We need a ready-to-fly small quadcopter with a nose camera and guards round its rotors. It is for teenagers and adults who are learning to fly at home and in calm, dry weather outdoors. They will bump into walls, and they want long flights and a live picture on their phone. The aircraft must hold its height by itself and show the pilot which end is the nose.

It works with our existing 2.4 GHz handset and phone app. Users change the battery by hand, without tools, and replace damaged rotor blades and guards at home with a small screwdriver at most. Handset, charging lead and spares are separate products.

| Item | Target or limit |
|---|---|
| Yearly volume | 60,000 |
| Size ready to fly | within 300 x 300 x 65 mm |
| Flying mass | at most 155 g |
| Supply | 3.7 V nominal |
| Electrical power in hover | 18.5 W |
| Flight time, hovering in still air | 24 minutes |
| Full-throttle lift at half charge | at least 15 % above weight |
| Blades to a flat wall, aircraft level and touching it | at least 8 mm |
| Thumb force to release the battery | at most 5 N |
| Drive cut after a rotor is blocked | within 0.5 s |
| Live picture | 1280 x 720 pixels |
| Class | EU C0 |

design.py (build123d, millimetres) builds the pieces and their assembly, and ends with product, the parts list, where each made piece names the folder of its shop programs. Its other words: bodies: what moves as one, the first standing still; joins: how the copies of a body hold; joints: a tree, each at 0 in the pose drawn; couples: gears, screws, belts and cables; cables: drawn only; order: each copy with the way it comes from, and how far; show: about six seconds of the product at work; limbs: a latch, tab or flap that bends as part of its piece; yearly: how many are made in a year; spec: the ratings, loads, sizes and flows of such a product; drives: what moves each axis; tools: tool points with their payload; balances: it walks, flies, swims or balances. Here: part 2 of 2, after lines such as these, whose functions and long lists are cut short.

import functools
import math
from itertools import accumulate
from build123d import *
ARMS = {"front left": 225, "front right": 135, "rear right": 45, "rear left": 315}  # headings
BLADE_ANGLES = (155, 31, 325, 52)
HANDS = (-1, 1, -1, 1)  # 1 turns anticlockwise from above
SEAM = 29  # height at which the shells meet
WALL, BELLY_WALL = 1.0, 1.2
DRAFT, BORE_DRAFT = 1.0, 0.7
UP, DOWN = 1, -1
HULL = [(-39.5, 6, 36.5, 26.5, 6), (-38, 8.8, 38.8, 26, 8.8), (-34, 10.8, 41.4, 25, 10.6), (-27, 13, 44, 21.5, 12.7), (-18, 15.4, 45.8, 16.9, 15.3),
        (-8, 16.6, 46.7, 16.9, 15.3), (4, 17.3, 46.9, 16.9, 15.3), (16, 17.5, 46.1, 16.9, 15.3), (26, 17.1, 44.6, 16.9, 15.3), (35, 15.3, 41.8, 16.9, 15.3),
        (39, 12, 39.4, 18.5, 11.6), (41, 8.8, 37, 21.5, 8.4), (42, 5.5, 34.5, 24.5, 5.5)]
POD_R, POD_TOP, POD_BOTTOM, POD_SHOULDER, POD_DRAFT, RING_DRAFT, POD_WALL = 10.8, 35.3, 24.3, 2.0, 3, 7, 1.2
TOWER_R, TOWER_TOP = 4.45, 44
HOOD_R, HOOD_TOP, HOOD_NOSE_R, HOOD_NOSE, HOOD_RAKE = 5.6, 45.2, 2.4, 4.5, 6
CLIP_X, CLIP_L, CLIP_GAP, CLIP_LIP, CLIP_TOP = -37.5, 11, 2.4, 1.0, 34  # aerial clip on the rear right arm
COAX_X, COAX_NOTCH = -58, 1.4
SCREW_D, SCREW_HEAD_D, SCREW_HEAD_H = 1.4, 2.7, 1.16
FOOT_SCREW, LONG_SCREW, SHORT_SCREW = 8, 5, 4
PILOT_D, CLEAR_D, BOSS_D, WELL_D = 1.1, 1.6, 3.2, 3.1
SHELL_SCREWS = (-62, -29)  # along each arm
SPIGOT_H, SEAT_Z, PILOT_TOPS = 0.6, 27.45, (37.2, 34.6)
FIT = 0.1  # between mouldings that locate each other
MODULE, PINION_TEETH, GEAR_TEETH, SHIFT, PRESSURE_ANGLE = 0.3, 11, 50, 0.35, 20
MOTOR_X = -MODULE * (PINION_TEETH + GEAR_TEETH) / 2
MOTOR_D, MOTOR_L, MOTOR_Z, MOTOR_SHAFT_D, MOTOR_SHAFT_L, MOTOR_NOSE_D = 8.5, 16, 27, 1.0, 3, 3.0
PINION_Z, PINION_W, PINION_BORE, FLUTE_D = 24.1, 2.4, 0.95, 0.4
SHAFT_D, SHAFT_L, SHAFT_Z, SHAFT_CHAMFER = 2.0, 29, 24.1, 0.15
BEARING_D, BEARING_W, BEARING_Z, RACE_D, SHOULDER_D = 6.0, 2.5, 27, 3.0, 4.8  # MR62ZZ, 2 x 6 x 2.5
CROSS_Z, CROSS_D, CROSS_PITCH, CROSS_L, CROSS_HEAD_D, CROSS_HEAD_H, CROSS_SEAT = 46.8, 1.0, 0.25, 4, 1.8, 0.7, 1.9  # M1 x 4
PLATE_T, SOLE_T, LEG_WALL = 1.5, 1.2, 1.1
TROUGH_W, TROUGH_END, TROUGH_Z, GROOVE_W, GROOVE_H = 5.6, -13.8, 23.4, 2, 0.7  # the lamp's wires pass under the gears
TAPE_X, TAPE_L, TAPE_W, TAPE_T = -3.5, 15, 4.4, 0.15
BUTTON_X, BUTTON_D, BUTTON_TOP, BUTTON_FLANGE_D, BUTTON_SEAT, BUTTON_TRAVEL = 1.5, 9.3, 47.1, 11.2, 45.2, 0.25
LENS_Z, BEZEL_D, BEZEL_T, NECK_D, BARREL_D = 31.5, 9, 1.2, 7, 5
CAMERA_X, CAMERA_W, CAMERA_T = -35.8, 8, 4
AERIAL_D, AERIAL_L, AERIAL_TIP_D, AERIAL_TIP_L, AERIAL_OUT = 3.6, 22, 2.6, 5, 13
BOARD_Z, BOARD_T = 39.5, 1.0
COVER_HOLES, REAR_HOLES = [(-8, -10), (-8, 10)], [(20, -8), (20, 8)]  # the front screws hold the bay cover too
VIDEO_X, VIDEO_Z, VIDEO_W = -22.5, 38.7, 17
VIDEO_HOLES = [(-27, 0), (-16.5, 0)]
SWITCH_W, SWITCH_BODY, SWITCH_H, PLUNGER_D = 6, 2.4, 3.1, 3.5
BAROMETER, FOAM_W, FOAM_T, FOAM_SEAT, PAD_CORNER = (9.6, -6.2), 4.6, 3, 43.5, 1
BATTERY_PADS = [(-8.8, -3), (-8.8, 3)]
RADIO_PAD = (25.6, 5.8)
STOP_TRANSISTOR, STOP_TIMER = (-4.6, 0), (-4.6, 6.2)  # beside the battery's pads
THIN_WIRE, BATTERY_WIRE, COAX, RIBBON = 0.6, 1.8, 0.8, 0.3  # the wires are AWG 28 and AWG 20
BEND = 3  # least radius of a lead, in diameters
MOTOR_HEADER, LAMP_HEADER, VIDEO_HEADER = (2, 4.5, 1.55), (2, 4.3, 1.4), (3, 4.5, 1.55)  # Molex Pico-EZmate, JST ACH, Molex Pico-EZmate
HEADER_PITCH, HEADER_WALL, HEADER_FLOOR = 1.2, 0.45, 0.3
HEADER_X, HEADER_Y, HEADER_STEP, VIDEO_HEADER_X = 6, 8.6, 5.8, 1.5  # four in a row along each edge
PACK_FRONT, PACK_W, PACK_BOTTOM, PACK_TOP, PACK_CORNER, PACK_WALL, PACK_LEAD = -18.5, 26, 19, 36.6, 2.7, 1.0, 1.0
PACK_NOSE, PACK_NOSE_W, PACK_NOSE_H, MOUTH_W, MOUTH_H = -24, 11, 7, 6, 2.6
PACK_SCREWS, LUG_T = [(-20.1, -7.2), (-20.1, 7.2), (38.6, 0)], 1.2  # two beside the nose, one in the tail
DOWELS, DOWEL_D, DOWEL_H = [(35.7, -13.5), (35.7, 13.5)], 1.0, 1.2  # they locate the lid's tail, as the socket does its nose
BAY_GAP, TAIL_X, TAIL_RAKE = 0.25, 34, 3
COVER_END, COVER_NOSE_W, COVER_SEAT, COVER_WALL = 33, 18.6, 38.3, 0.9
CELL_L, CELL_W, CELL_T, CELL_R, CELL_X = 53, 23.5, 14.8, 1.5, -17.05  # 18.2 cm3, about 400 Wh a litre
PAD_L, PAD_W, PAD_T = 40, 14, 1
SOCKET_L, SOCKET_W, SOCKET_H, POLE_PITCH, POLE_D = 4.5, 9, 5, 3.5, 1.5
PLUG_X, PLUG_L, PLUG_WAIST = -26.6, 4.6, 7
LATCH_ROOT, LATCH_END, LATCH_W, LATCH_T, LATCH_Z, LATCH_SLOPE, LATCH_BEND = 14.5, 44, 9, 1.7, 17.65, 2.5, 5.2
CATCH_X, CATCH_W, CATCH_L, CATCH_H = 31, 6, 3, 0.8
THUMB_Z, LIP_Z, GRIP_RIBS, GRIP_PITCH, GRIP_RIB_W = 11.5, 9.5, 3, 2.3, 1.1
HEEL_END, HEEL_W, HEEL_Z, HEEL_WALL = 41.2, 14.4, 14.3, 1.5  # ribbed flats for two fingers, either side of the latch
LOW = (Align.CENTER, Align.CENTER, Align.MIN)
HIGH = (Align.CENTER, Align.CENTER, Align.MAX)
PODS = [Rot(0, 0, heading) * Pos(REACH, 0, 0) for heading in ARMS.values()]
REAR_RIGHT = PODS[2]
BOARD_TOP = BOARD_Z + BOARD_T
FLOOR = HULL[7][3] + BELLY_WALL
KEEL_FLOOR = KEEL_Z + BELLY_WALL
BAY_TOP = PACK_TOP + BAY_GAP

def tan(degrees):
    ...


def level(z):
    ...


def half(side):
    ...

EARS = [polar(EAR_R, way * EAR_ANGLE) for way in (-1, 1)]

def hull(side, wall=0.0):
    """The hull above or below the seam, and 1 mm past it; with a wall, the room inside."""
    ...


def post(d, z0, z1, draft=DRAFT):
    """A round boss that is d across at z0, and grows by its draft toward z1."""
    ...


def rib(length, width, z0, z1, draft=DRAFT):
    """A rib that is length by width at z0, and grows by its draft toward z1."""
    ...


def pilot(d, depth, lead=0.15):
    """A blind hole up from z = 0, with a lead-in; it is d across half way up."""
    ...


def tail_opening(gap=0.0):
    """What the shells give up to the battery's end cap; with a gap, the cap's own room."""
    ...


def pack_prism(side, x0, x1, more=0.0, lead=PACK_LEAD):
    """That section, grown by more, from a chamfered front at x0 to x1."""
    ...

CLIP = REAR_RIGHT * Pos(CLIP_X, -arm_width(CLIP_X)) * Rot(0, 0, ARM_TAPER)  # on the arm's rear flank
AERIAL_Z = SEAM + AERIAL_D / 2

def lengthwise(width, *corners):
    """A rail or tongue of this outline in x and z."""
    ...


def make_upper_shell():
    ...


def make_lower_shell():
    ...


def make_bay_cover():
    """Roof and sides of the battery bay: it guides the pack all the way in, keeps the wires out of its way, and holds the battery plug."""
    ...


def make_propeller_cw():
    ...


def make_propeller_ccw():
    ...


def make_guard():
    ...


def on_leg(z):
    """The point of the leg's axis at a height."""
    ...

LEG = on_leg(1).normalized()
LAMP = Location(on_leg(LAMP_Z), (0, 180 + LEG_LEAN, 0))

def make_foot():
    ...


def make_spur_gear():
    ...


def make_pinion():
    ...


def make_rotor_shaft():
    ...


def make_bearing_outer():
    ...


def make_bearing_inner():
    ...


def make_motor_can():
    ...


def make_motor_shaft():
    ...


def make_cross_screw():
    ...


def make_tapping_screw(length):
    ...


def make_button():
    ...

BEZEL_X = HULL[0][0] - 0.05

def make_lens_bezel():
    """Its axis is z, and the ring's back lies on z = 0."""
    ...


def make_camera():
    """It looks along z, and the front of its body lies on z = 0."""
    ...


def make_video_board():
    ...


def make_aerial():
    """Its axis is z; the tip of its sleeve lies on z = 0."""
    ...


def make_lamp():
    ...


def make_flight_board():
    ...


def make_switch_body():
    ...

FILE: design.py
def make_switch_plunger():
    with BuildPart() as plunger:
        with Locations((0, 0, SWITCH_H)):
            Cylinder(PLUNGER_D / 2, 1.6, align=HIGH)
        chamfer(plunger.edges().group_by(Axis.Z)[-1], 0.15)
    return plunger.part


def header_pocket(ways, length, tight=0.0):
    """Plan of a plug, whose leads leave toward +y; one cut corner keys it."""
    with BuildSketch() as plan:
        Rectangle((ways + 1.5) * HEADER_PITCH - 2 * HEADER_WALL + tight, length - 2 * HEADER_WALL + tight)
        chamfer(plan.vertices().group_by(Axis.Y)[0].sort_by(Axis.X)[0], 0.6)
    return plan.sketch


def header(ways, length, height):
    with BuildPart() as socket:
        Box((ways + 1.5) * HEADER_PITCH, length, height - 0.15, align=LOW)
        extrude(Pos(Z=HEADER_FLOOR) * header_pocket(ways, length), amount=height, mode=Mode.SUBTRACT)
        with Locations((0, length / 2, HEADER_FLOOR + FIT)):
            Box(ways * HEADER_PITCH, 3 * HEADER_WALL, height, align=LOW, mode=Mode.SUBTRACT)  # the leads' way out
    return socket.part


def header_plug(ways, length, height):
    with BuildPart() as plug:
        extrude(Pos(Z=HEADER_FLOOR) * header_pocket(ways, length, 0.04), amount=height - HEADER_FLOOR)
        chamfer(plug.edges().group_by(Axis.Z)[0], 0.15)
    return plug.part


def make_motor_socket():
    return header(*MOTOR_HEADER)


def make_motor_plug():
    return header_plug(*MOTOR_HEADER)


def make_lamp_socket():
    return header(*LAMP_HEADER)


def make_lamp_plug():
    return header_plug(*LAMP_HEADER)


def make_video_socket():
    return header(*VIDEO_HEADER)


def make_video_plug():
    return header_plug(*VIDEO_HEADER)


def die_cut(length, width, thickness):
    with BuildPart() as pad:
        with BuildSketch():
            RectangleRounded(length, width, PAD_CORNER)
        extrude(amount=thickness)
    return pad.part


def make_pressure_sensor():
    with BuildPart() as sensor:
        Box(2.5, 2, 0.95, align=LOW)  # LGA-8
        with Locations((-0.7, 0.5, 0.95)):
            Hole(0.15, 0.3)
    return sensor.part


def make_stop_transistor():
    with BuildPart() as chip:
        Box(5.15, 6.15, 1.05, align=LOW)
    return chip.part


def make_stop_timer():
    with BuildPart() as chip:
        Box(2, 3.1, 0.9, align=LOW)
    return chip.part


def make_sensor_foam():
    return die_cut(FOAM_W, FOAM_W, FOAM_T)


def make_wire_tape():
    return die_cut(TAPE_L, TAPE_W, TAPE_T)


# ---------------------------------------------------------------- battery pack

SOCKET_X = PACK_NOSE + PACK_WALL + 0.05
CELL_Z = PACK_BOTTOM + PACK_WALL + 0.05


def pack_nose(side, x0, x1, width, height):
    return Pos((x0 + x1) / 2, 0) * rib(x1 - x0, width, SEAM + side * height / 2, SEAM - side)


def pack_mouth(side):
    """The way through the nose for the plug's pins and the socket's leads."""
    return pack_nose(side, PACK_NOSE - 1, PACK_FRONT + 2, MOUTH_W, MOUTH_H)


def latch_top(x):
    return LATCH_Z - (x - LATCH_ROOT) * tan(LATCH_SLOPE)


def latch_roof(x):
    """The land on the pack's floor over the tongue; it rises a little to the tail, for draft."""
    return PACK_BOTTOM - (HEEL_END + 2 - x) * tan(DRAFT / 2)


GRIP_XS = [TAIL_X + 2 + k * GRIP_PITCH for k in range(GRIP_RIBS)]


def latch():
    """The tongue with its root, barb, thumb ribs and the lip by which the thumb draws the pack out."""
    under, barb = lambda x: latch_top(x) - LATCH_T, KEEL_FLOOR - CATCH_H
    with BuildPart() as tongue:
        with BuildSketch(Plane.XZ) as side:
            Polygon((LATCH_ROOT - 4, PACK_BOTTOM + FIT), (LATCH_ROOT - 1.2, under(LATCH_ROOT - 1.2)), (LATCH_END, under(LATCH_END)), (LATCH_END, latch_top(LATCH_END)),
                    (LATCH_ROOT, LATCH_Z), (LATCH_ROOT, latch_roof(LATCH_ROOT)), (HEEL_END - 1, latch_roof(HEEL_END - 1)), (HEEL_END - 1, PACK_BOTTOM + FIT), align=None)
            fillet(side.vertices().filter_by(lambda v: abs(v.X - LATCH_ROOT) < 1e-6), 0.5)
        extrude(amount=LATCH_W / 2, both=True)
        add(lengthwise(CATCH_W, (CATCH_X - 0.6, barb), (CATCH_X, barb), (CATCH_X, under(CATCH_X) + FIT), (CATCH_X - CATCH_L, under(CATCH_X - CATCH_L) + FIT)))
        add([Pos(x, 0) * rib(GRIP_RIB_W, LATCH_W - 0.2, THUMB_Z, under(x) + FIT) for x in GRIP_XS])
        add(Pos(LATCH_END - 0.9, 0) * rib(GRIP_RIB_W + 0.3, LATCH_W - 0.4, LIP_Z, under(LATCH_END) + 2 * FIT))
    return tongue.part


def heel():
    """A block under the pack's tail: its flanks are ribbed flats to pinch, and the roof of its channel stops the tongue."""
    with BuildPart() as block:
        add(Pos((TAIL_X + HEEL_END) / 2, 0) * rib(HEEL_END - TAIL_X, HEEL_W, HEEL_Z, SEAM - 1, DRAFT / 2))
        add(tail_opening(BAY_GAP), mode=Mode.INTERSECT)
        add([Pos(x - 0.1, way * HEEL_W / 2) * post(GRIP_RIB_W, HEEL_Z, SEAM - 1, DRAFT / 2) for x in GRIP_XS for way in (-1, 1)])
        add(Pos(HEEL_END, 0) * rib(2 * HEEL_W, HEEL_W - 2 * HEEL_WALL, PACK_BOTTOM, HEEL_Z - 1), mode=Mode.SUBTRACT)
    return block.part


@functools.cache
def pack_half(side):
    *nose_screws, tail_screw = PACK_SCREWS
    with BuildPart() as cap:
        add(hull(side))
        add(tail_opening(BAY_GAP), mode=Mode.INTERSECT)
        split(bisect_by=level(PACK_BOTTOM), keep=Keep.TOP)
    with BuildPart() as room:
        add(hull(side, WALL))
        add(pack_prism(side, PACK_FRONT + 1.3, HULL[-1][0], -PACK_WALL, 0.5), mode=Mode.INTERSECT)
        boss = WELL_D + 2 * PACK_WALL if side == UP else BOSS_D  # for the tail screw; it runs into the cap's wall
        add(Pos(tail_screw[0] + 2, 0) * rib(boss + 4, boss, SEAM - 2 * side, PACK_TOP if side == UP else FLOOR, DRAFT / 2), mode=Mode.SUBTRACT)
    with BuildPart() as lugs:
        with BuildSketch(level(SEAM)):
            with Locations((PACK_FRONT - 1, 0)):
                RectangleRounded(2 * (PACK_FRONT - 1 - nose_screws[0][0]) + BOSS_D + FIT, 2 * nose_screws[1][1] + BOSS_D + FIT, 1.2)
        extrude(amount=LUG_T if side == UP else -SHORT_SCREW - 0.3, taper=DRAFT)
    with BuildPart() as case:
        add([pack_prism(side, PACK_FRONT, TAIL_X + WALL), pack_nose(side, PACK_NOSE, PACK_FRONT + 1, PACK_NOSE_W, PACK_NOSE_H), cap.part, lugs.part])
        if side == DOWN:
            add([heel(), latch()])
        split(bisect_by=level(SEAM), keep=half(side))
        add(room.part, mode=Mode.SUBTRACT)
        # pocket for the socket
        add(pack_nose(side, SOCKET_X, SOCKET_X + SOCKET_L + FIT, SOCKET_W + FIT, SOCKET_H + FIT), mode=Mode.SUBTRACT)
        add(pack_mouth(side), mode=Mode.SUBTRACT)
        if side == DOWN:
            add([Pos(*at) * post(DOWEL_D, SEAM, SEAM + DOWEL_H, -DRAFT) for at in DOWELS])
            add([Pos(*at, SEAM) * Rot(180, 0, 0) * pilot(PILOT_D, SHORT_SCREW - LUG_T + 0.6) for at in PACK_SCREWS], mode=Mode.SUBTRACT)
        else:
            add([Pos(*at) * post(DOWEL_D + FIT, SEAM, SEAM + DOWEL_H + 0.3, -DRAFT) for at in DOWELS], mode=Mode.SUBTRACT)
            add(Pos(*tail_screw) * post(WELL_D, SEAM + LUG_T, BAY_TOP, DRAFT / 2), mode=Mode.SUBTRACT)
            add([Pos(*at) * post(CLEAR_D, SEAM, SEAM + LUG_T, 0) for at in PACK_SCREWS], mode=Mode.SUBTRACT)
    return case.part


def make_battery_tray():
    return pack_half(DOWN)


def make_battery_lid():
    return pack_half(UP)


def make_cell():
    with BuildPart() as cell:
        Box(CELL_L, CELL_W, CELL_T, align=(Align.MIN, Align.CENTER, Align.MIN))
        fillet(cell.edges().filter_by(Axis.X), CELL_R)
        chamfer(cell.faces().filter_by(Axis.X).edges(), 0.5)
        with Locations((0, 0, CELL_T / 2)):
            Box(4, CELL_W / 2, CELL_T / 2, mode=Mode.SUBTRACT)  # the leads leave the protection board here
    return cell.part


def make_cell_pad():
    return die_cut(PAD_L, PAD_W, PAD_T)


def make_battery_socket():
    with BuildPart() as socket:
        Box(SOCKET_L, SOCKET_W, SOCKET_H, align=(Align.MIN, Align.CENTER, Align.CENTER))
        chamfer(socket.edges().filter_by(Axis.X).group_by(Axis.Z)[-1], 0.8)
        with Locations(Plane.YZ):
            with GridLocations(POLE_PITCH, 0, 2, 1):
                Cylinder(POLE_D / 2 + 0.03, SOCKET_L - 0.6, align=LOW, mode=Mode.SUBTRACT)
    return socket.part


def make_battery_plug():
    with BuildPart() as plug:
        Box(PLUG_L, SOCKET_W, SOCKET_H)
        Box(WALL + FIT / 2, SOCKET_W, SOCKET_H, mode=Mode.SUBTRACT)  # a waist, for the walls that hold it
        Box(PLUG_L, PLUG_WAIST, SOCKET_H)
        with Locations(Plane.YZ):
            with GridLocations(POLE_PITCH, 0, 2, 1):
                Cylinder(POLE_D / 2, SOCKET_X + SOCKET_L - 1 - PLUG_X, align=LOW)
        chamfer(plug.edges().group_by(Axis.X)[-1], 0.25)
    return plug.part


# ---------------------------------------------------------------- assembly

ROTORS = [Pos(pod.position) * Rot(0, 0, angle) for pod, angle in zip(PODS, BLADE_ANGLES)]
MOTORS = [pod * Location((MOTOR_X, 0, MOTOR_Z), (180, 0, 0)) for pod in PODS]
BEARINGS = [pod * Pos(Z=z) for pod in PODS for z in (BEARING_Z, TOWER_TOP - BEARING_W)]
UPWARD = Rot(180, 0, 0)
FORWARD = Rot(0, -90, 0)


def header_place(pod, steps):
    """A socket under the board's edge, on this arm's side and toward its end; the leads leave outward."""
    ahead, side = (math.copysign(1, v) for v in tuple(pod.position)[:2])
    return Pos(HEADER_X + ahead * steps * HEADER_STEP, side * HEADER_Y, BOARD_Z) * Rot(0, 0, 180 if side > 0 else 0) * UPWARD


MOTOR_HEADERS, LAMP_HEADERS = ([header_place(pod, steps) for pod in PODS] for steps in (1.5, 0.5))
VIDEO_PLACE = Pos(VIDEO_HEADER_X, 0, BOARD_Z) * Rot(0, 0, -90) * UPWARD
AERIAL = CLIP * Location((AERIAL_OUT, -CLIP_GAP, AERIAL_Z), (0, 90, 0))

if __name__ == "__main__":
    cw, ccw, guard, foot, lamp = make_propeller_cw(), make_propeller_ccw(), make_guard(), make_foot(), make_lamp()
    gear, pinion, shaft, cross_screw = make_spur_gear(), make_pinion(), make_rotor_shaft(), make_cross_screw()
    can, motor_shaft, outer, inner = make_motor_can(), make_motor_shaft(), make_bearing_outer(), make_bearing_inner()
    foot_screw, long_screw, short_screw = (make_tapping_screw(length) for length in (FOOT_SCREW, LONG_SCREW, SHORT_SCREW))
    motor_socket, motor_plug, lamp_socket, lamp_plug, tape = make_motor_socket(), make_motor_plug(), make_lamp_socket(), make_lamp_plug(), make_wire_tape()
    assembly = Compound(children=[
        Location() * make_upper_shell(),  # Upper shell-1
        Location() * make_lower_shell(),  # Lower shell-1
        Location() * make_bay_cover(),  # Bay cover-1
        *[rotor * cw for rotor in ROTORS[0::2]],  # Propeller CW
        *[rotor * ccw for rotor in ROTORS[1::2]],  # Propeller CCW
        *[pod * guard for pod in PODS],  # Guard
        *[pod * foot for pod in PODS],  # Foot
        *[pod * LAMP * lamp for pod in PODS],  # Lamp
        *[pod * Pos(TAPE_X, 0, TROUGH_Z) * tape for pod in PODS],  # Wire tape
        *[pod * gear for pod in PODS],  # Spur gear
        *[pod * Location((MOTOR_X, 0, PINION_Z), (0, 0, 180)) * pinion for pod in PODS],  # Pinion
        *[rotor * Pos(Z=SHAFT_Z) * shaft for rotor in ROTORS],  # Rotor shaft
        *[rotor * Location((0, CROSS_SEAT, CROSS_Z), (-90, 0, 0)) * cross_screw for rotor in ROTORS],  # Propeller screw
        *[place * can for place in MOTORS],  # Motor can
        *[place * motor_shaft for place in MOTORS],  # Motor shaft
        *[place * outer for place in BEARINGS],  # Bearing outer ring
        *[place * inner for place in BEARINGS],  # Bearing inner ring
        *[pod * Pos(x, 0, SEAT_Z) * UPWARD * long_screw for pod in PODS for x in SHELL_SCREWS],  # Shell screw
        *[pod * Pos(*at, POD_BOTTOM - PLATE_T) * UPWARD * foot_screw for pod in PODS for at in EARS],  # Foot screw
        *[Pos(*at, z) * UPWARD * short_screw for holes, z in ((REAR_HOLES, BOARD_Z), (VIDEO_HOLES, VIDEO_Z)) for at in holes],  # Board screw
        *[Pos(*at, COVER_SEAT) * UPWARD * long_screw for at in COVER_HOLES],  # Cover screw
        *[Pos(*at, SEAM + LUG_T) * short_screw for at in PACK_SCREWS],  # Pack screw
        Pos(Z=BOARD_Z) * make_flight_board(),  # Flight board-1
        Pos(BUTTON_X, 0, BOARD_TOP) * Rot(0, 0, 90) * make_switch_body(),  # Switch body-1
        Pos(BUTTON_X, 0, BOARD_TOP) * make_switch_plunger(),  # Switch plunger-1
        Pos(*BAROMETER, BOARD_TOP) * make_pressure_sensor(),  # Pressure sensor-1
        Pos(*STOP_TRANSISTOR, BOARD_TOP) * make_stop_transistor(),  # Stop transistor-1
        Pos(*STOP_TIMER, BOARD_TOP) * make_stop_timer(),  # Stop timer-1
        Pos(*BAROMETER, FOAM_SEAT - FOAM_T) * make_sensor_foam(),  # Sensor foam-1
        *[place * motor_socket for place in MOTOR_HEADERS],  # Motor socket
        *[place * motor_plug for place in MOTOR_HEADERS],  # Motor plug
        *[place * lamp_socket for place in LAMP_HEADERS],  # Lamp socket
        *[place * lamp_plug for place in LAMP_HEADERS],  # Lamp plug
        VIDEO_PLACE * make_video_socket(),  # Video socket-1
        VIDEO_PLACE * make_video_plug(),  # Video plug-1
        Pos(BUTTON_X, 0, 0) * make_button(),  # Button-1
        Pos(Z=VIDEO_Z) * make_video_board(),  # Video board-1
        Pos(BEZEL_X, 0, LENS_Z) * FORWARD * make_lens_bezel(),  # Lens bezel-1
        Pos(CAMERA_X, 0, LENS_Z) * FORWARD * make_camera(),  # Camera-1
        AERIAL * make_aerial(),  # Video aerial-1
        Pos(PLUG_X, 0, SEAM) * make_battery_plug(),  # Battery plug-1
        Location() * make_battery_tray(),  # Battery tray-1
        Location() * make_battery_lid(),  # Battery lid-1
        Pos(CELL_X, 0, CELL_Z) * make_cell(),  # Cell-1
        Pos(CELL_X + CELL_L / 2, 0, PACK_TOP - PACK_WALL - PAD_T) * make_cell_pad(),  # Cell pad-1
        Pos(SOCKET_X + FIT / 2, 0, SEAM) * make_battery_socket(),  # Battery socket-1
    ])


# ---------------------------------------------------------------- product

def copies(name, count):
    return [f"{name}-{k + 1}" for k in range(count)]


def made(folder, material, finish):
    return {"folder": folder, "material": material, "finish": finish}


def connector(name, finish, grams):
    return {"bought": f"keyed wire-to-board connector, {name}", "material": "PA6 with brass contacts", "finish": finish, "grams": grams}


ORANGE, BLACK = "#ff7a1a plastic", "black plastic"
MOTOR = "coreless motor 8.5 x 16, shaft 1, 3.7 V 2.2 A, 53000 rpm"
BEARING = "ball bearing MR62ZZ, 2 x 6 x 2.5"
SWITCH = "tactile switch 6 x 6 x 3.1, surface mount, 1.6 N"
PROPS = ["Propeller CW-1", "Propeller CCW-1", "Propeller CW-2", "Propeller CCW-2"]
SHELL, BELLY_PAN, COVER = "Upper shell-1", "Lower shell-1", "Bay cover-1"
PACK = ["Battery tray-1", "Battery lid-1", "Cell-1", "Cell pad-1", "Battery socket-1", *copies("Pack screw", len(PACK_SCREWS))]
SOCKETS, PLUGS = ([*copies(f"Motor {kind}", 4), *copies(f"Lamp {kind}", 4), f"Video {kind}-1"] for kind in ("socket", "plug"))
ABOVE, BELOW = [0, 0, 1], [0, 0, -1]

bodies = {"frame": [SHELL], "button": ["Button-1", "Switch plunger-1"], "battery": PACK}
# the foam is stuck to the shell by its upper face; its bare, open-celled lower face is pressed round the sensor, whose vent stays free
joins = [["Switch body-1", "Flight board-1", "solder"], ["Pressure sensor-1", "Flight board-1", "solder"],
         ["Stop transistor-1", "Flight board-1", "solder"], ["Stop timer-1", "Flight board-1", "solder"], ["Sensor foam-1", SHELL, "glue"],
         ["Camera-1", "Lens bezel-1", "glue"], ["Battery plug-1", COVER, "glue"], ["Video aerial-1", SHELL, "glue"], ["Cell pad-1", "Battery lid-1", "glue"]]
for socket, plug in zip(SOCKETS, PLUGS):
    joins += [[socket, "Flight board-1", "solder"], [plug, socket, "press"]]
joints, couples, drives = [], [], []
for n, (name, pod, motor, prop) in enumerate(zip(ARMS, PODS, MOTORS, PROPS), 1):
    rings = [2 * n - 1, 2 * n]
    bodies[f"{name} rotor"] = [f"Rotor shaft-{n}", prop, f"Spur gear-{n}", f"Propeller screw-{n}", *(f"Bearing inner ring-{k}" for k in rings)]
    bodies[f"{name} motor"] = [f"Motor shaft-{n}", f"Pinion-{n}"]
    joins += [[f"Spur gear-{n}", f"Rotor shaft-{n}", "press"], [f"Pinion-{n}", f"Motor shaft-{n}", "press"], [f"Motor can-{n}", SHELL, "press"],
              [f"Guard-{n}", SHELL, "snap"], [f"Lamp-{n}", f"Foot-{n}", "glue"], [f"Wire tape-{n}", f"Foot-{n}", "glue"],
              *([f"Bearing outer ring-{k}", SHELL, "press"] for k in rings)]
    # the ground shaft is a finger-tight push fit in the inner rings, and gear and hub hold it endwise
    joins += [[f"Bearing inner ring-{k}", f"Rotor shaft-{n}", "press"] for k in rings]
    joints += [{"name": f"{name} rotor", "type": "hinge", "on": "frame", "moves": f"{name} rotor", "at": list((pod * Pos(Z=POD_TOP)).position), "axis": ABOVE},
               {"name": f"{name} motor", "type": "hinge", "on": "frame", "moves": f"{name} motor", "at": list(motor.position), "axis": ABOVE}]
    couples.append({"follows": f"{name} motor", "drive": f"{name} rotor", "ratio": -GEAR_TEETH / PINION_TEETH, "between": [f"Pinion-{n}", f"Spur gear-{n}"]})
    drives.append({"joint": f"{name} rotor", "by": [f"Motor can-{n}", f"Motor shaft-{n}"], "rated": 0.0038, "peak": 0.0055, "speed": 7600 * 6})

joints += [{"name": "button", "type": "slide", "on": "frame", "moves": "button", "at": [BUTTON_X, 0, BUTTON_TOP], "axis": BELOW, "range": [0, BUTTON_TRAVEL],
            "holds_by": ["Switch plunger-1", "Switch body-1"]},
           {"name": "battery", "type": "slide", "on": "frame", "moves": "battery", "at": [TAIL_X, 0, SEAM], "axis": [1, 0, 0], "range": [0, TAIL_X - PACK_NOSE + 1],
            "comes_out": True, "after": {"latch": LATCH_BEND}, "holds_by": ["Battery tray-1", BELLY_PAN]}]
limbs = [{"name": "latch", "of": "Battery tray-1", "box": [[LATCH_ROOT + 0.5, -LATCH_W / 2 - 0.5, LIP_Z - 1], [LATCH_END + 1, LATCH_W / 2 + 0.5, LATCH_Z + 0.5]],
          "at": [LATCH_ROOT, 0, LATCH_Z - LATCH_T / 2], "axis": [0, -1, 0], "range": [0, LATCH_BEND]}]


def put(names, way, travel):
    return {"put": names if isinstance(names, list) else [names], "from": list(way), "travel": travel}


def group(name, first, *steps):
    return {"group": name, "steps": [{"put": first}, *steps]}


def heading(place, local=(0, 0, 1)):
    return (place * Pos(local)).position - place.position


order = [{"put": [SHELL]}]
order += [put([f"Bearing outer ring-{k}", f"Bearing inner ring-{k}"], BELOW if k % 2 else ABOVE, 20) for k in range(1, 9)]
for n in range(1, 5):
    order += [group(f"motor {n}", [f"Motor can-{n}", f"Motor shaft-{n}"], put(f"Pinion-{n}", BELOW, 8)), put(f"@motor {n}", BELOW, 25),
              group(f"spindle {n}", [f"Rotor shaft-{n}"], put(f"Spur gear-{n}", BELOW, 8)), put(f"@spindle {n}", BELOW, 35)]
# All wiring is done in the upturned upper shell. The board comes with the battery plug on its leads; the lamps hang out of the pods on theirs.
order += [put(["Button-1", "Sensor foam-1"], BELOW, 25),
          group("controller", ["Flight board-1"], put(SOCKETS, BELOW, 10), put(["Switch body-1", "Switch plunger-1"], ABOVE, 10), put(["Pressure sensor-1", "Stop transistor-1", "Stop timer-1"], ABOVE, 10)),
          put("@controller", BELOW, 25), put("Video board-1", BELOW, 25), put(copies("Board screw", 4), BELOW, 20),
          group("eye", ["Camera-1"], put("Lens bezel-1", (-1, 0, 0), 10)), put("@eye", BELOW, 15), put("Video aerial-1", BELOW, 10),
          put(PLUGS, BELOW, 15), put(COVER, BELOW, 15), put(copies("Cover screw", 2), BELOW, 15), put("Battery plug-1", BELOW, 10)]
# The lower shell carries no wire: its rings pass over the lamps, which then go into the feet.
order += [put(BELLY_PAN, BELOW, 15), put(copies("Shell screw", 8), BELOW, 12)]
for n, pod in enumerate(PODS, 1):
    order += [group(f"leg {n}", [f"Foot-{n}"], put(f"Lamp-{n}", heading(pod, tuple(LEG)), 20), put(f"Wire tape-{n}", ABOVE, 5)), put(f"@leg {n}", BELOW, 10)]
order += [put(copies("Foot screw", 8), BELOW, 12), put(copies("Guard", 4), ABOVE, 25), put(PROPS, ABOVE, 15)]
order += [{"put": [f"Propeller screw-{n}"], "path": [list(heading(rotor, (0, 10, 0))), [0, 0, 25]]} for n, rotor in enumerate(ROTORS, 1)]
order += [group("lid", ["Battery lid-1"], put("Cell pad-1", BELOW, 12)),
          group("pack", ["Battery tray-1"], put("Cell-1", ABOVE, 15), put("Battery socket-1", ABOVE, 10), put("@lid", ABOVE, 15),
                put(copies("Pack screw", len(PACK_SCREWS)), ABOVE, 15)),
          put("@pack", (1, 0, 0), 70)]


def cable(d, colour, corners, body="frame"):
    """A lead in straight runs from corner to corner, round each of which it bends in an arc."""
    corners = [Vector(p) for p in corners]
    runs = [(b - a).normalized() for a, b in zip(corners, corners[1:])]
    through = [(corners[0], runs[0])]
    for at, before, after in zip(corners[1:], runs, runs[1:]):
        back = BEND * d * tan(before.get_angle(after) / 2)
        middle = at + (after - before).normalized() * (math.hypot(back, BEND * d) - BEND * d)
        through += [(at - before * back, before), *[(middle, (before + after).normalized())] * (back > d), (at + after * back, after)]
    through.append((corners[-1], runs[-1]))
    return {"d": d, "finish": f"{colour} plastic", "through": [[body, list(p), list(way)] for p, way in through]}


def arm_lead(pod, place, in_arm, in_hull, colours):
    """A pair of wires along an arm and up round the bay cover to its plug. Each corner comes with half the step from one wire to the other.

    The routes in the arm are those of the rear right one, and the other arms mirror them; those in the hull are for the right side, and the left mirrors them."""
    ahead, side = (math.copysign(1, v) for v in tuple(pod.position)[:2])
    mouth = (place * Pos(0, MOTOR_HEADER[1] / 2 - HEADER_WALL, BOARD_Z - PLUG_Z)).position
    leads = []
    for way, colour in zip((-1, 1), colours):
        wire = lambda route: [Vector(at) + Vector(step) * way for at, step in route]
        corners = [(pod * Pos(p.X, ahead * side * p.Y, p.Z)).position for p in wire(in_arm)] + [(p.X, side * p.Y, p.Z) for p in wire(in_hull)]
        leads.append(cable(THIN_WIRE, colour, [*corners, (corners[-1][0], mouth.Y, mouth.Z)]))
    return leads


PLUG_Z, GROOVE_Z, WAY_X, LANE = BOARD_Z - 0.9, TROUGH_Z - GROOVE_H / 2, MOTOR_X - 5.15, 2.35
ABREAST, STACKED, POLES = Vector(0, 0.35, 0), Vector(0, 0, 0.55), Vector(HEADER_PITCH / 2, 0, 0)
INNER_BOSS, OUTER_BOSS = SHELL_SCREWS
# From the motor's cap over its rim, down the hood's way, and past both screw bosses on one side
MOTOR_ROUTE = [((MOTOR_X - 1.55, 0, MOTOR_Z + MOTOR_L - 0.4), ABREAST), ((MOTOR_X - 2, 0, HOOD_TOP - 1.4), ABREAST), ((WAY_X, 0, HOOD_TOP - 1.4), ABREAST),
               ((WAY_X, 0, 31.5), ABREAST), ((-19, 0, 31.3), ABREAST), ((OUTER_BOSS + 3, -LANE, 29.9), STACKED), ((INNER_BOSS - 3, -LANE, 30.6), STACKED)]
# From the lamp along the foot's groove, up behind the motor, and past the bosses on the other side; a fold between them pays out 20 mm when the foot is off
LAMP_ROUTE = [((LAMP * Pos(Z=-4)).position, (0, 1.25, 0)), (on_leg(GROOVE_Z), ABREAST), ((-12.2, 0, GROOVE_Z), ABREAST), ((-14, 0, 25.6), ABREAST), ((-14.05, 0, 28.6), ABREAST),
              ((-19, 0, 28.8), ABREAST), ((OUTER_BOSS + 3.5, LANE, 29.9), STACKED), ((OUTER_BOSS - 3.5, LANE, 29.9), STACKED),
              *(((x, 0, z), ABREAST) for x, z in ((-38, 27.9), (-52, 27.9), (-52, 31.6), (-44, 31.6), (-44, 35.3), (-53, 35.3))),
              ((INNER_BOSS + 3, LANE + 0.2, 31.5), STACKED), ((INNER_BOSS - 2.5, LANE + 0.2, 31.5), STACKED)]


def hull_routes(motor_x, lamp_x):
    """From an arm's root to its two plugs; the front arms' leads pass outside the cover's boss."""
    turn = HEADER_Y + 4.7
    if motor_x > HEADER_X:
        return ([((18.5, 16.2, 31.5), STACKED), ((motor_x + 1, 15, 35.2), POLES), ((motor_x, turn, PLUG_Z), POLES)],
                [((13.5, 16.8, 31.8), STACKED), ((lamp_x + 1.5, 14.8, 35.2), POLES), ((lamp_x, turn, PLUG_Z), POLES)])
    return ([((-17.3, 15.1, 34.6), STACKED), ((-13.8, 13.7, 37.4), STACKED), ((-11.5, 13.6, 37.5), -ABREAST), ((motor_x, turn, PLUG_Z), -POLES - ABREAST)],
            [((-8.7, 14.7, 32.9), STACKED), ((-1.5, 14.4, 36.5), STACKED), ((lamp_x, turn + 0.9, PLUG_Z), -POLES)])

# Rails: cell 3.7 V (4.2 V charged), 15 A -> battery plug, 15 A -> two leads of AWG 20 -> flight board; 12.4 A at the most.
#   Motor rail, 4 x 2.2 A at full speed: each motor on a low-side transistor with a flyback diode and a shunt, by a plug and two wires through arm
#     and hood. The controller reads the shunts, holds each motor to 3 A, and cuts all four if one stays at that limit for 0.3 s (a blocked rotor).
#     The stop transistor, P-channel, feeds the whole rail. Its gate is pulled up to the cell; the stop timer, through a small transistor, pulls it down for
#     0.1 s after each pulse of the control loop. A diode across the rail takes the motors' last current.
#   Switched rail, 0.35 A, latched on by the top button: the video board (a plug and three wires, the third its serial line) with the
#     camera on its ribbon, and four lamps of up to 12 mA, by a plug and two wires each through arm and foot.
#   Logic rail, 3.0 V, 60 mA, from a regulator: controller, inertial sensor, pressure sensor and receiver, all on the flight board.
# There are no brakes or encoders; the button, low voltage or a lost signal also makes the controller cut all four transistors.
cables = []
for pod, hand, motor_place, lamp_place in zip(PODS, HANDS, MOTOR_HEADERS, LAMP_HEADERS):
    to_motor, to_lamp = hull_routes(motor_place.position.X, lamp_place.position.X)
    cables += arm_lead(pod, motor_place, MOTOR_ROUTE, to_motor, ("red", "blue") if hand < 0 else ("black", "white"))
    cables += arm_lead(pod, lamp_place, LAMP_ROUTE, to_lamp, ("yellow", "black")[::hand])
BATTERY_ROUTE = [(PLUG_X - 1.5, POLE_PITCH / 2, SEAM + SOCKET_H / 2), (-28.8, 3.9, 34.7), (-21.3, 9.7, 38), (-17.9, 9.7, 40.5), (-12.1, 5.4, 42.1)]
for (x, y), colour in zip(BATTERY_PADS, ("red", "black")):
    side = math.copysign(1, y)
    cables += [cable(BATTERY_WIRE, colour, [*((a, side * b, c) for a, b, c in BATTERY_ROUTE), (x, y, BOARD_TOP + 0.6)]),
               cable(BATTERY_WIRE, colour, [(x, side * POLE_PITCH / 2, SEAM) for x in (SOCKET_X + SOCKET_L, CELL_X + 2)], "battery")]
cables += [cable(THIN_WIRE, colour, [(VIDEO_HEADER_X - VIDEO_HEADER[1] / 2 + HEADER_WALL, y, PLUG_Z), (-2.5, y, PLUG_Z), (-7, y, PLUG_Z - 0.45), (VIDEO_X + VIDEO_W / 2 - 0.7, y, VIDEO_Z - 0.3)])
           for y, colour in zip((-HEADER_PITCH, 0, HEADER_PITCH), ("red", "black", "yellow"))]
cables += [cable(RIBBON, "orange", [(CAMERA_X + CAMERA_T, y, LENS_Z + 2), (VIDEO_X - 7.5, y, LENS_Z + 2), (VIDEO_X - 7.5, y, VIDEO_Z - 1)])
           for y in (-0.6, -0.2, 0.2, 0.6)]
COAX_Z = VIDEO_Z - 0.48  # between the cover and the boards
cables += [cable(COAX, "grey", [(VIDEO_X + 1, 6, COAX_Z), (-14, 5.1, COAX_Z), (17.8, 5.1, COAX_Z), (17.8, 13.2, COAX_Z), (19.8, 15.1, 34.3),
                                *((REAR_RIGHT * Pos(p)).position for p in ((INNER_BOSS - 2.5, -3.6, 30.6), (COAX_X - 1.5, -3.9, SEAM + 0.7), (COAX_X + 2.5, -8.1, SEAM + 0.7))),
                                (AERIAL * Pos(Z=-AERIAL_L - AERIAL_TIP_L)).position]),  # coaxial lead of the video aerial
           cable(THIN_WIRE, "white", [(*RADIO_PAD, BOARD_TOP), (RADIO_PAD[0] + 0.4, 6.2, BOARD_TOP + 2), (29, 10, 40.5), (31.8, 7, 39), (31.8, -11, 38.5)])]  # the receiver's aerial, a quarter wave with a free end


def spin(turns, seconds):
    return {"move": {f"{name} rotor": 360 * turns * hand for name, hand in zip(ARMS, HANDS)}, "seconds": seconds, "steady": True}


product = {
    "name": "Toy camera quadcopter with rotor guards",
    "yearly": 60000,
    "pieces": {
        "Upper shell": made("upper_shell", "ABS", ORANGE),
        "Lower shell": made("lower_shell", "ABS", ORANGE),
        "Bay cover": made("bay_cover", "ABS", ORANGE),
        "Propeller CW": made("propeller_cw", "PP", BLACK),
        "Propeller CCW": made("propeller_ccw", "PP", BLACK),
        "Guard": made("guard", "PP", BLACK),
        "Foot": made("foot", "PC", "#f1ece8 plastic"),
        "Spur gear": made("spur_gear", "acetal (POM)", "white plastic"),
        "Pinion": made("pinion", "PA6", "white plastic"),
        "Rotor shaft": made("rotor_shaft", "stainless steel 420", "stainless steel"),
        "Button": made("button", "ABS", BLACK),
        "Lens bezel": made("lens_bezel", "ABS", BLACK),
        "Battery tray": made("battery_tray", "ABS", ORANGE),
        "Battery lid": made("battery_lid", "ABS", ORANGE),
        "Flight board": made("flight_board", "FR4", "red"),
        "Sensor foam": made("sensor_foam", "foam", "black foam"),
        "Cell pad": made("cell_pad", "foam", "black foam"),
        "Wire tape": made("wire_tape", "PET", "white plastic"),
        "Motor can": {"bought": MOTOR, "material": "steel, nickel plated", "finish": "nickel", "grams": 4.4},
        "Motor shaft": {"bought": MOTOR, "material": "stainless steel", "finish": "steel", "grams": 0.1},
        "Bearing outer ring": {"bought": BEARING, "material": "bearing steel 100Cr6", "finish": "steel", "grams": 0.25},
        "Bearing inner ring": {"bought": BEARING, "material": "bearing steel 100Cr6", "finish": "steel", "grams": 0.07},
        "Lamp": {"bought": "LED 3", "finish": "clear"},
        "Shell screw": {"bought": f"TAPPING {SCREW_D}x{LONG_SCREW}"},
        "Foot screw": {"bought": f"TAPPING {SCREW_D}x{FOOT_SCREW}"},
        "Cover screw": {"bought": f"TAPPING {SCREW_D}x{LONG_SCREW}"},
        "Pack screw": {"bought": f"TAPPING {SCREW_D}x{SHORT_SCREW}"},
        "Board screw": {"bought": f"TAPPING {SCREW_D}x{SHORT_SCREW}"},
        "Propeller screw": {"bought": "miniature screw M1 x 4, head 1.8, slotted, stainless, with locking patch", "material": "stainless steel 304", "finish": "stainless steel", "grams": 0.04,
                            "threads": [{"male": True, "d": CROSS_D, "pitch": CROSS_PITCH, "from": [0, 0, 0], "to": [0, 0, -CROSS_L]}]},
        "Switch body": {"bought": SWITCH, "material": "pa6", "finish": BLACK, "grams": 0.25},
        "Switch plunger": {"bought": SWITCH, "material": "pom", "finish": "grey plastic", "grams": 0.03},
        "Pressure sensor": {"bought": "barometric pressure sensor BMP280", "material": "stainless steel lid on laminate", "finish": "stainless steel", "grams": 0.02},
        "Stop transistor": {"bought": "P-channel power transistor, 20 V, 4 milliohm at 2.5 V on the gate, 5 x 6, surface mount", "material": "plastic and copper", "finish": BLACK, "grams": 0.1},
        "Stop timer": {"bought": "retriggerable monostable 74LVC1G123, surface mount", "material": "plastic and copper", "finish": BLACK, "grams": 0.01},
        "Motor socket": connector("socket Molex Pico-EZmate, 2 ways, pitch 1.2, 3 A, surface mount", BLACK, 0.04),
        "Motor plug": connector("plug Molex Pico-EZmate, 2 ways, pitch 1.2, 3 A", "white plastic", 0.03),
        "Lamp socket": connector("socket JST ACH, 2 ways, pitch 1.2, 2 A, surface mount", "white plastic", 0.04),
        "Lamp plug": connector("plug JST ACH, 2 ways, pitch 1.2, 2 A", "white plastic", 0.03),
        "Video socket": connector("socket Molex Pico-EZmate, 3 ways, pitch 1.2, 2 A, surface mount", BLACK, 0.05),
        "Video plug": connector("plug Molex Pico-EZmate, 3 ways, pitch 1.2, 2 A", "white plastic", 0.04),
        "Camera": {"bought": "camera module 1280 x 720, 8 x 8, fixed focus, on a ribbon", "material": "plastic and glass", "finish": BLACK, "grams": 0.8},
        "Video board": {"bought": "Wi-Fi video transmitter, circuit board (PCB) module, 720p, 3.7 V 0.25 A", "material": "FR4", "finish": "green", "grams": 2.5},
        "Video aerial": {"bought": "sleeve dipole aerial 2.4 GHz on coaxial lead", "material": "brass in heat-shrink sleeve", "finish": BLACK, "grams": 0.9},
        "Battery plug": {"bought": "two-pole battery plug, pitch 3.5, 15 A", "material": "PA6 with brass pins", "finish": "white plastic", "grams": 0.4},
        "Battery socket": {"bought": "two-pole battery socket with shrouded contacts and sleeved leads, pitch 3.5, 15 A", "material": "PA6", "finish": "white plastic", "grams": 0.4},
        "Cell": {"bought": "lithium polymer pouch cell 3.7 V 2000 mAh, 15 A, with protection board and thermistor", "material": "cell in aluminium foil", "finish": "aluminium", "grams": 39},
    },
    "bodies": bodies,
    "joins": joins,
    "joints": joints,
    "couples": couples,
    # 139 g hover at 6200 rpm on 18.5 W. After the losses in cell, leads and stop transistor, full throttle lifts 204 g at 4.2 V, 176 g at 3.8 V and 163 g at 3.6 V
    "drives": drives,
    "limbs": limbs,
    "cables": cables,
    "order": order,
    "balances": True,
    "tools": [{"on": "Camera-1", "at": [BEZEL_X, 0, LENS_Z], "payload_kg": 0}],
    "show": [{"move": {"button": BUTTON_TRAVEL}, "seconds": 0.3}, {"move": {"button": 0}, "seconds": 0.3}, {"light": True, "seconds": 0.4}, spin(1, 1.5), spin(8, 3.5)],
    "spec": {"grams": 139, "volts": 3.7, "watts": 18.5, "run_hours": 0.4},
}
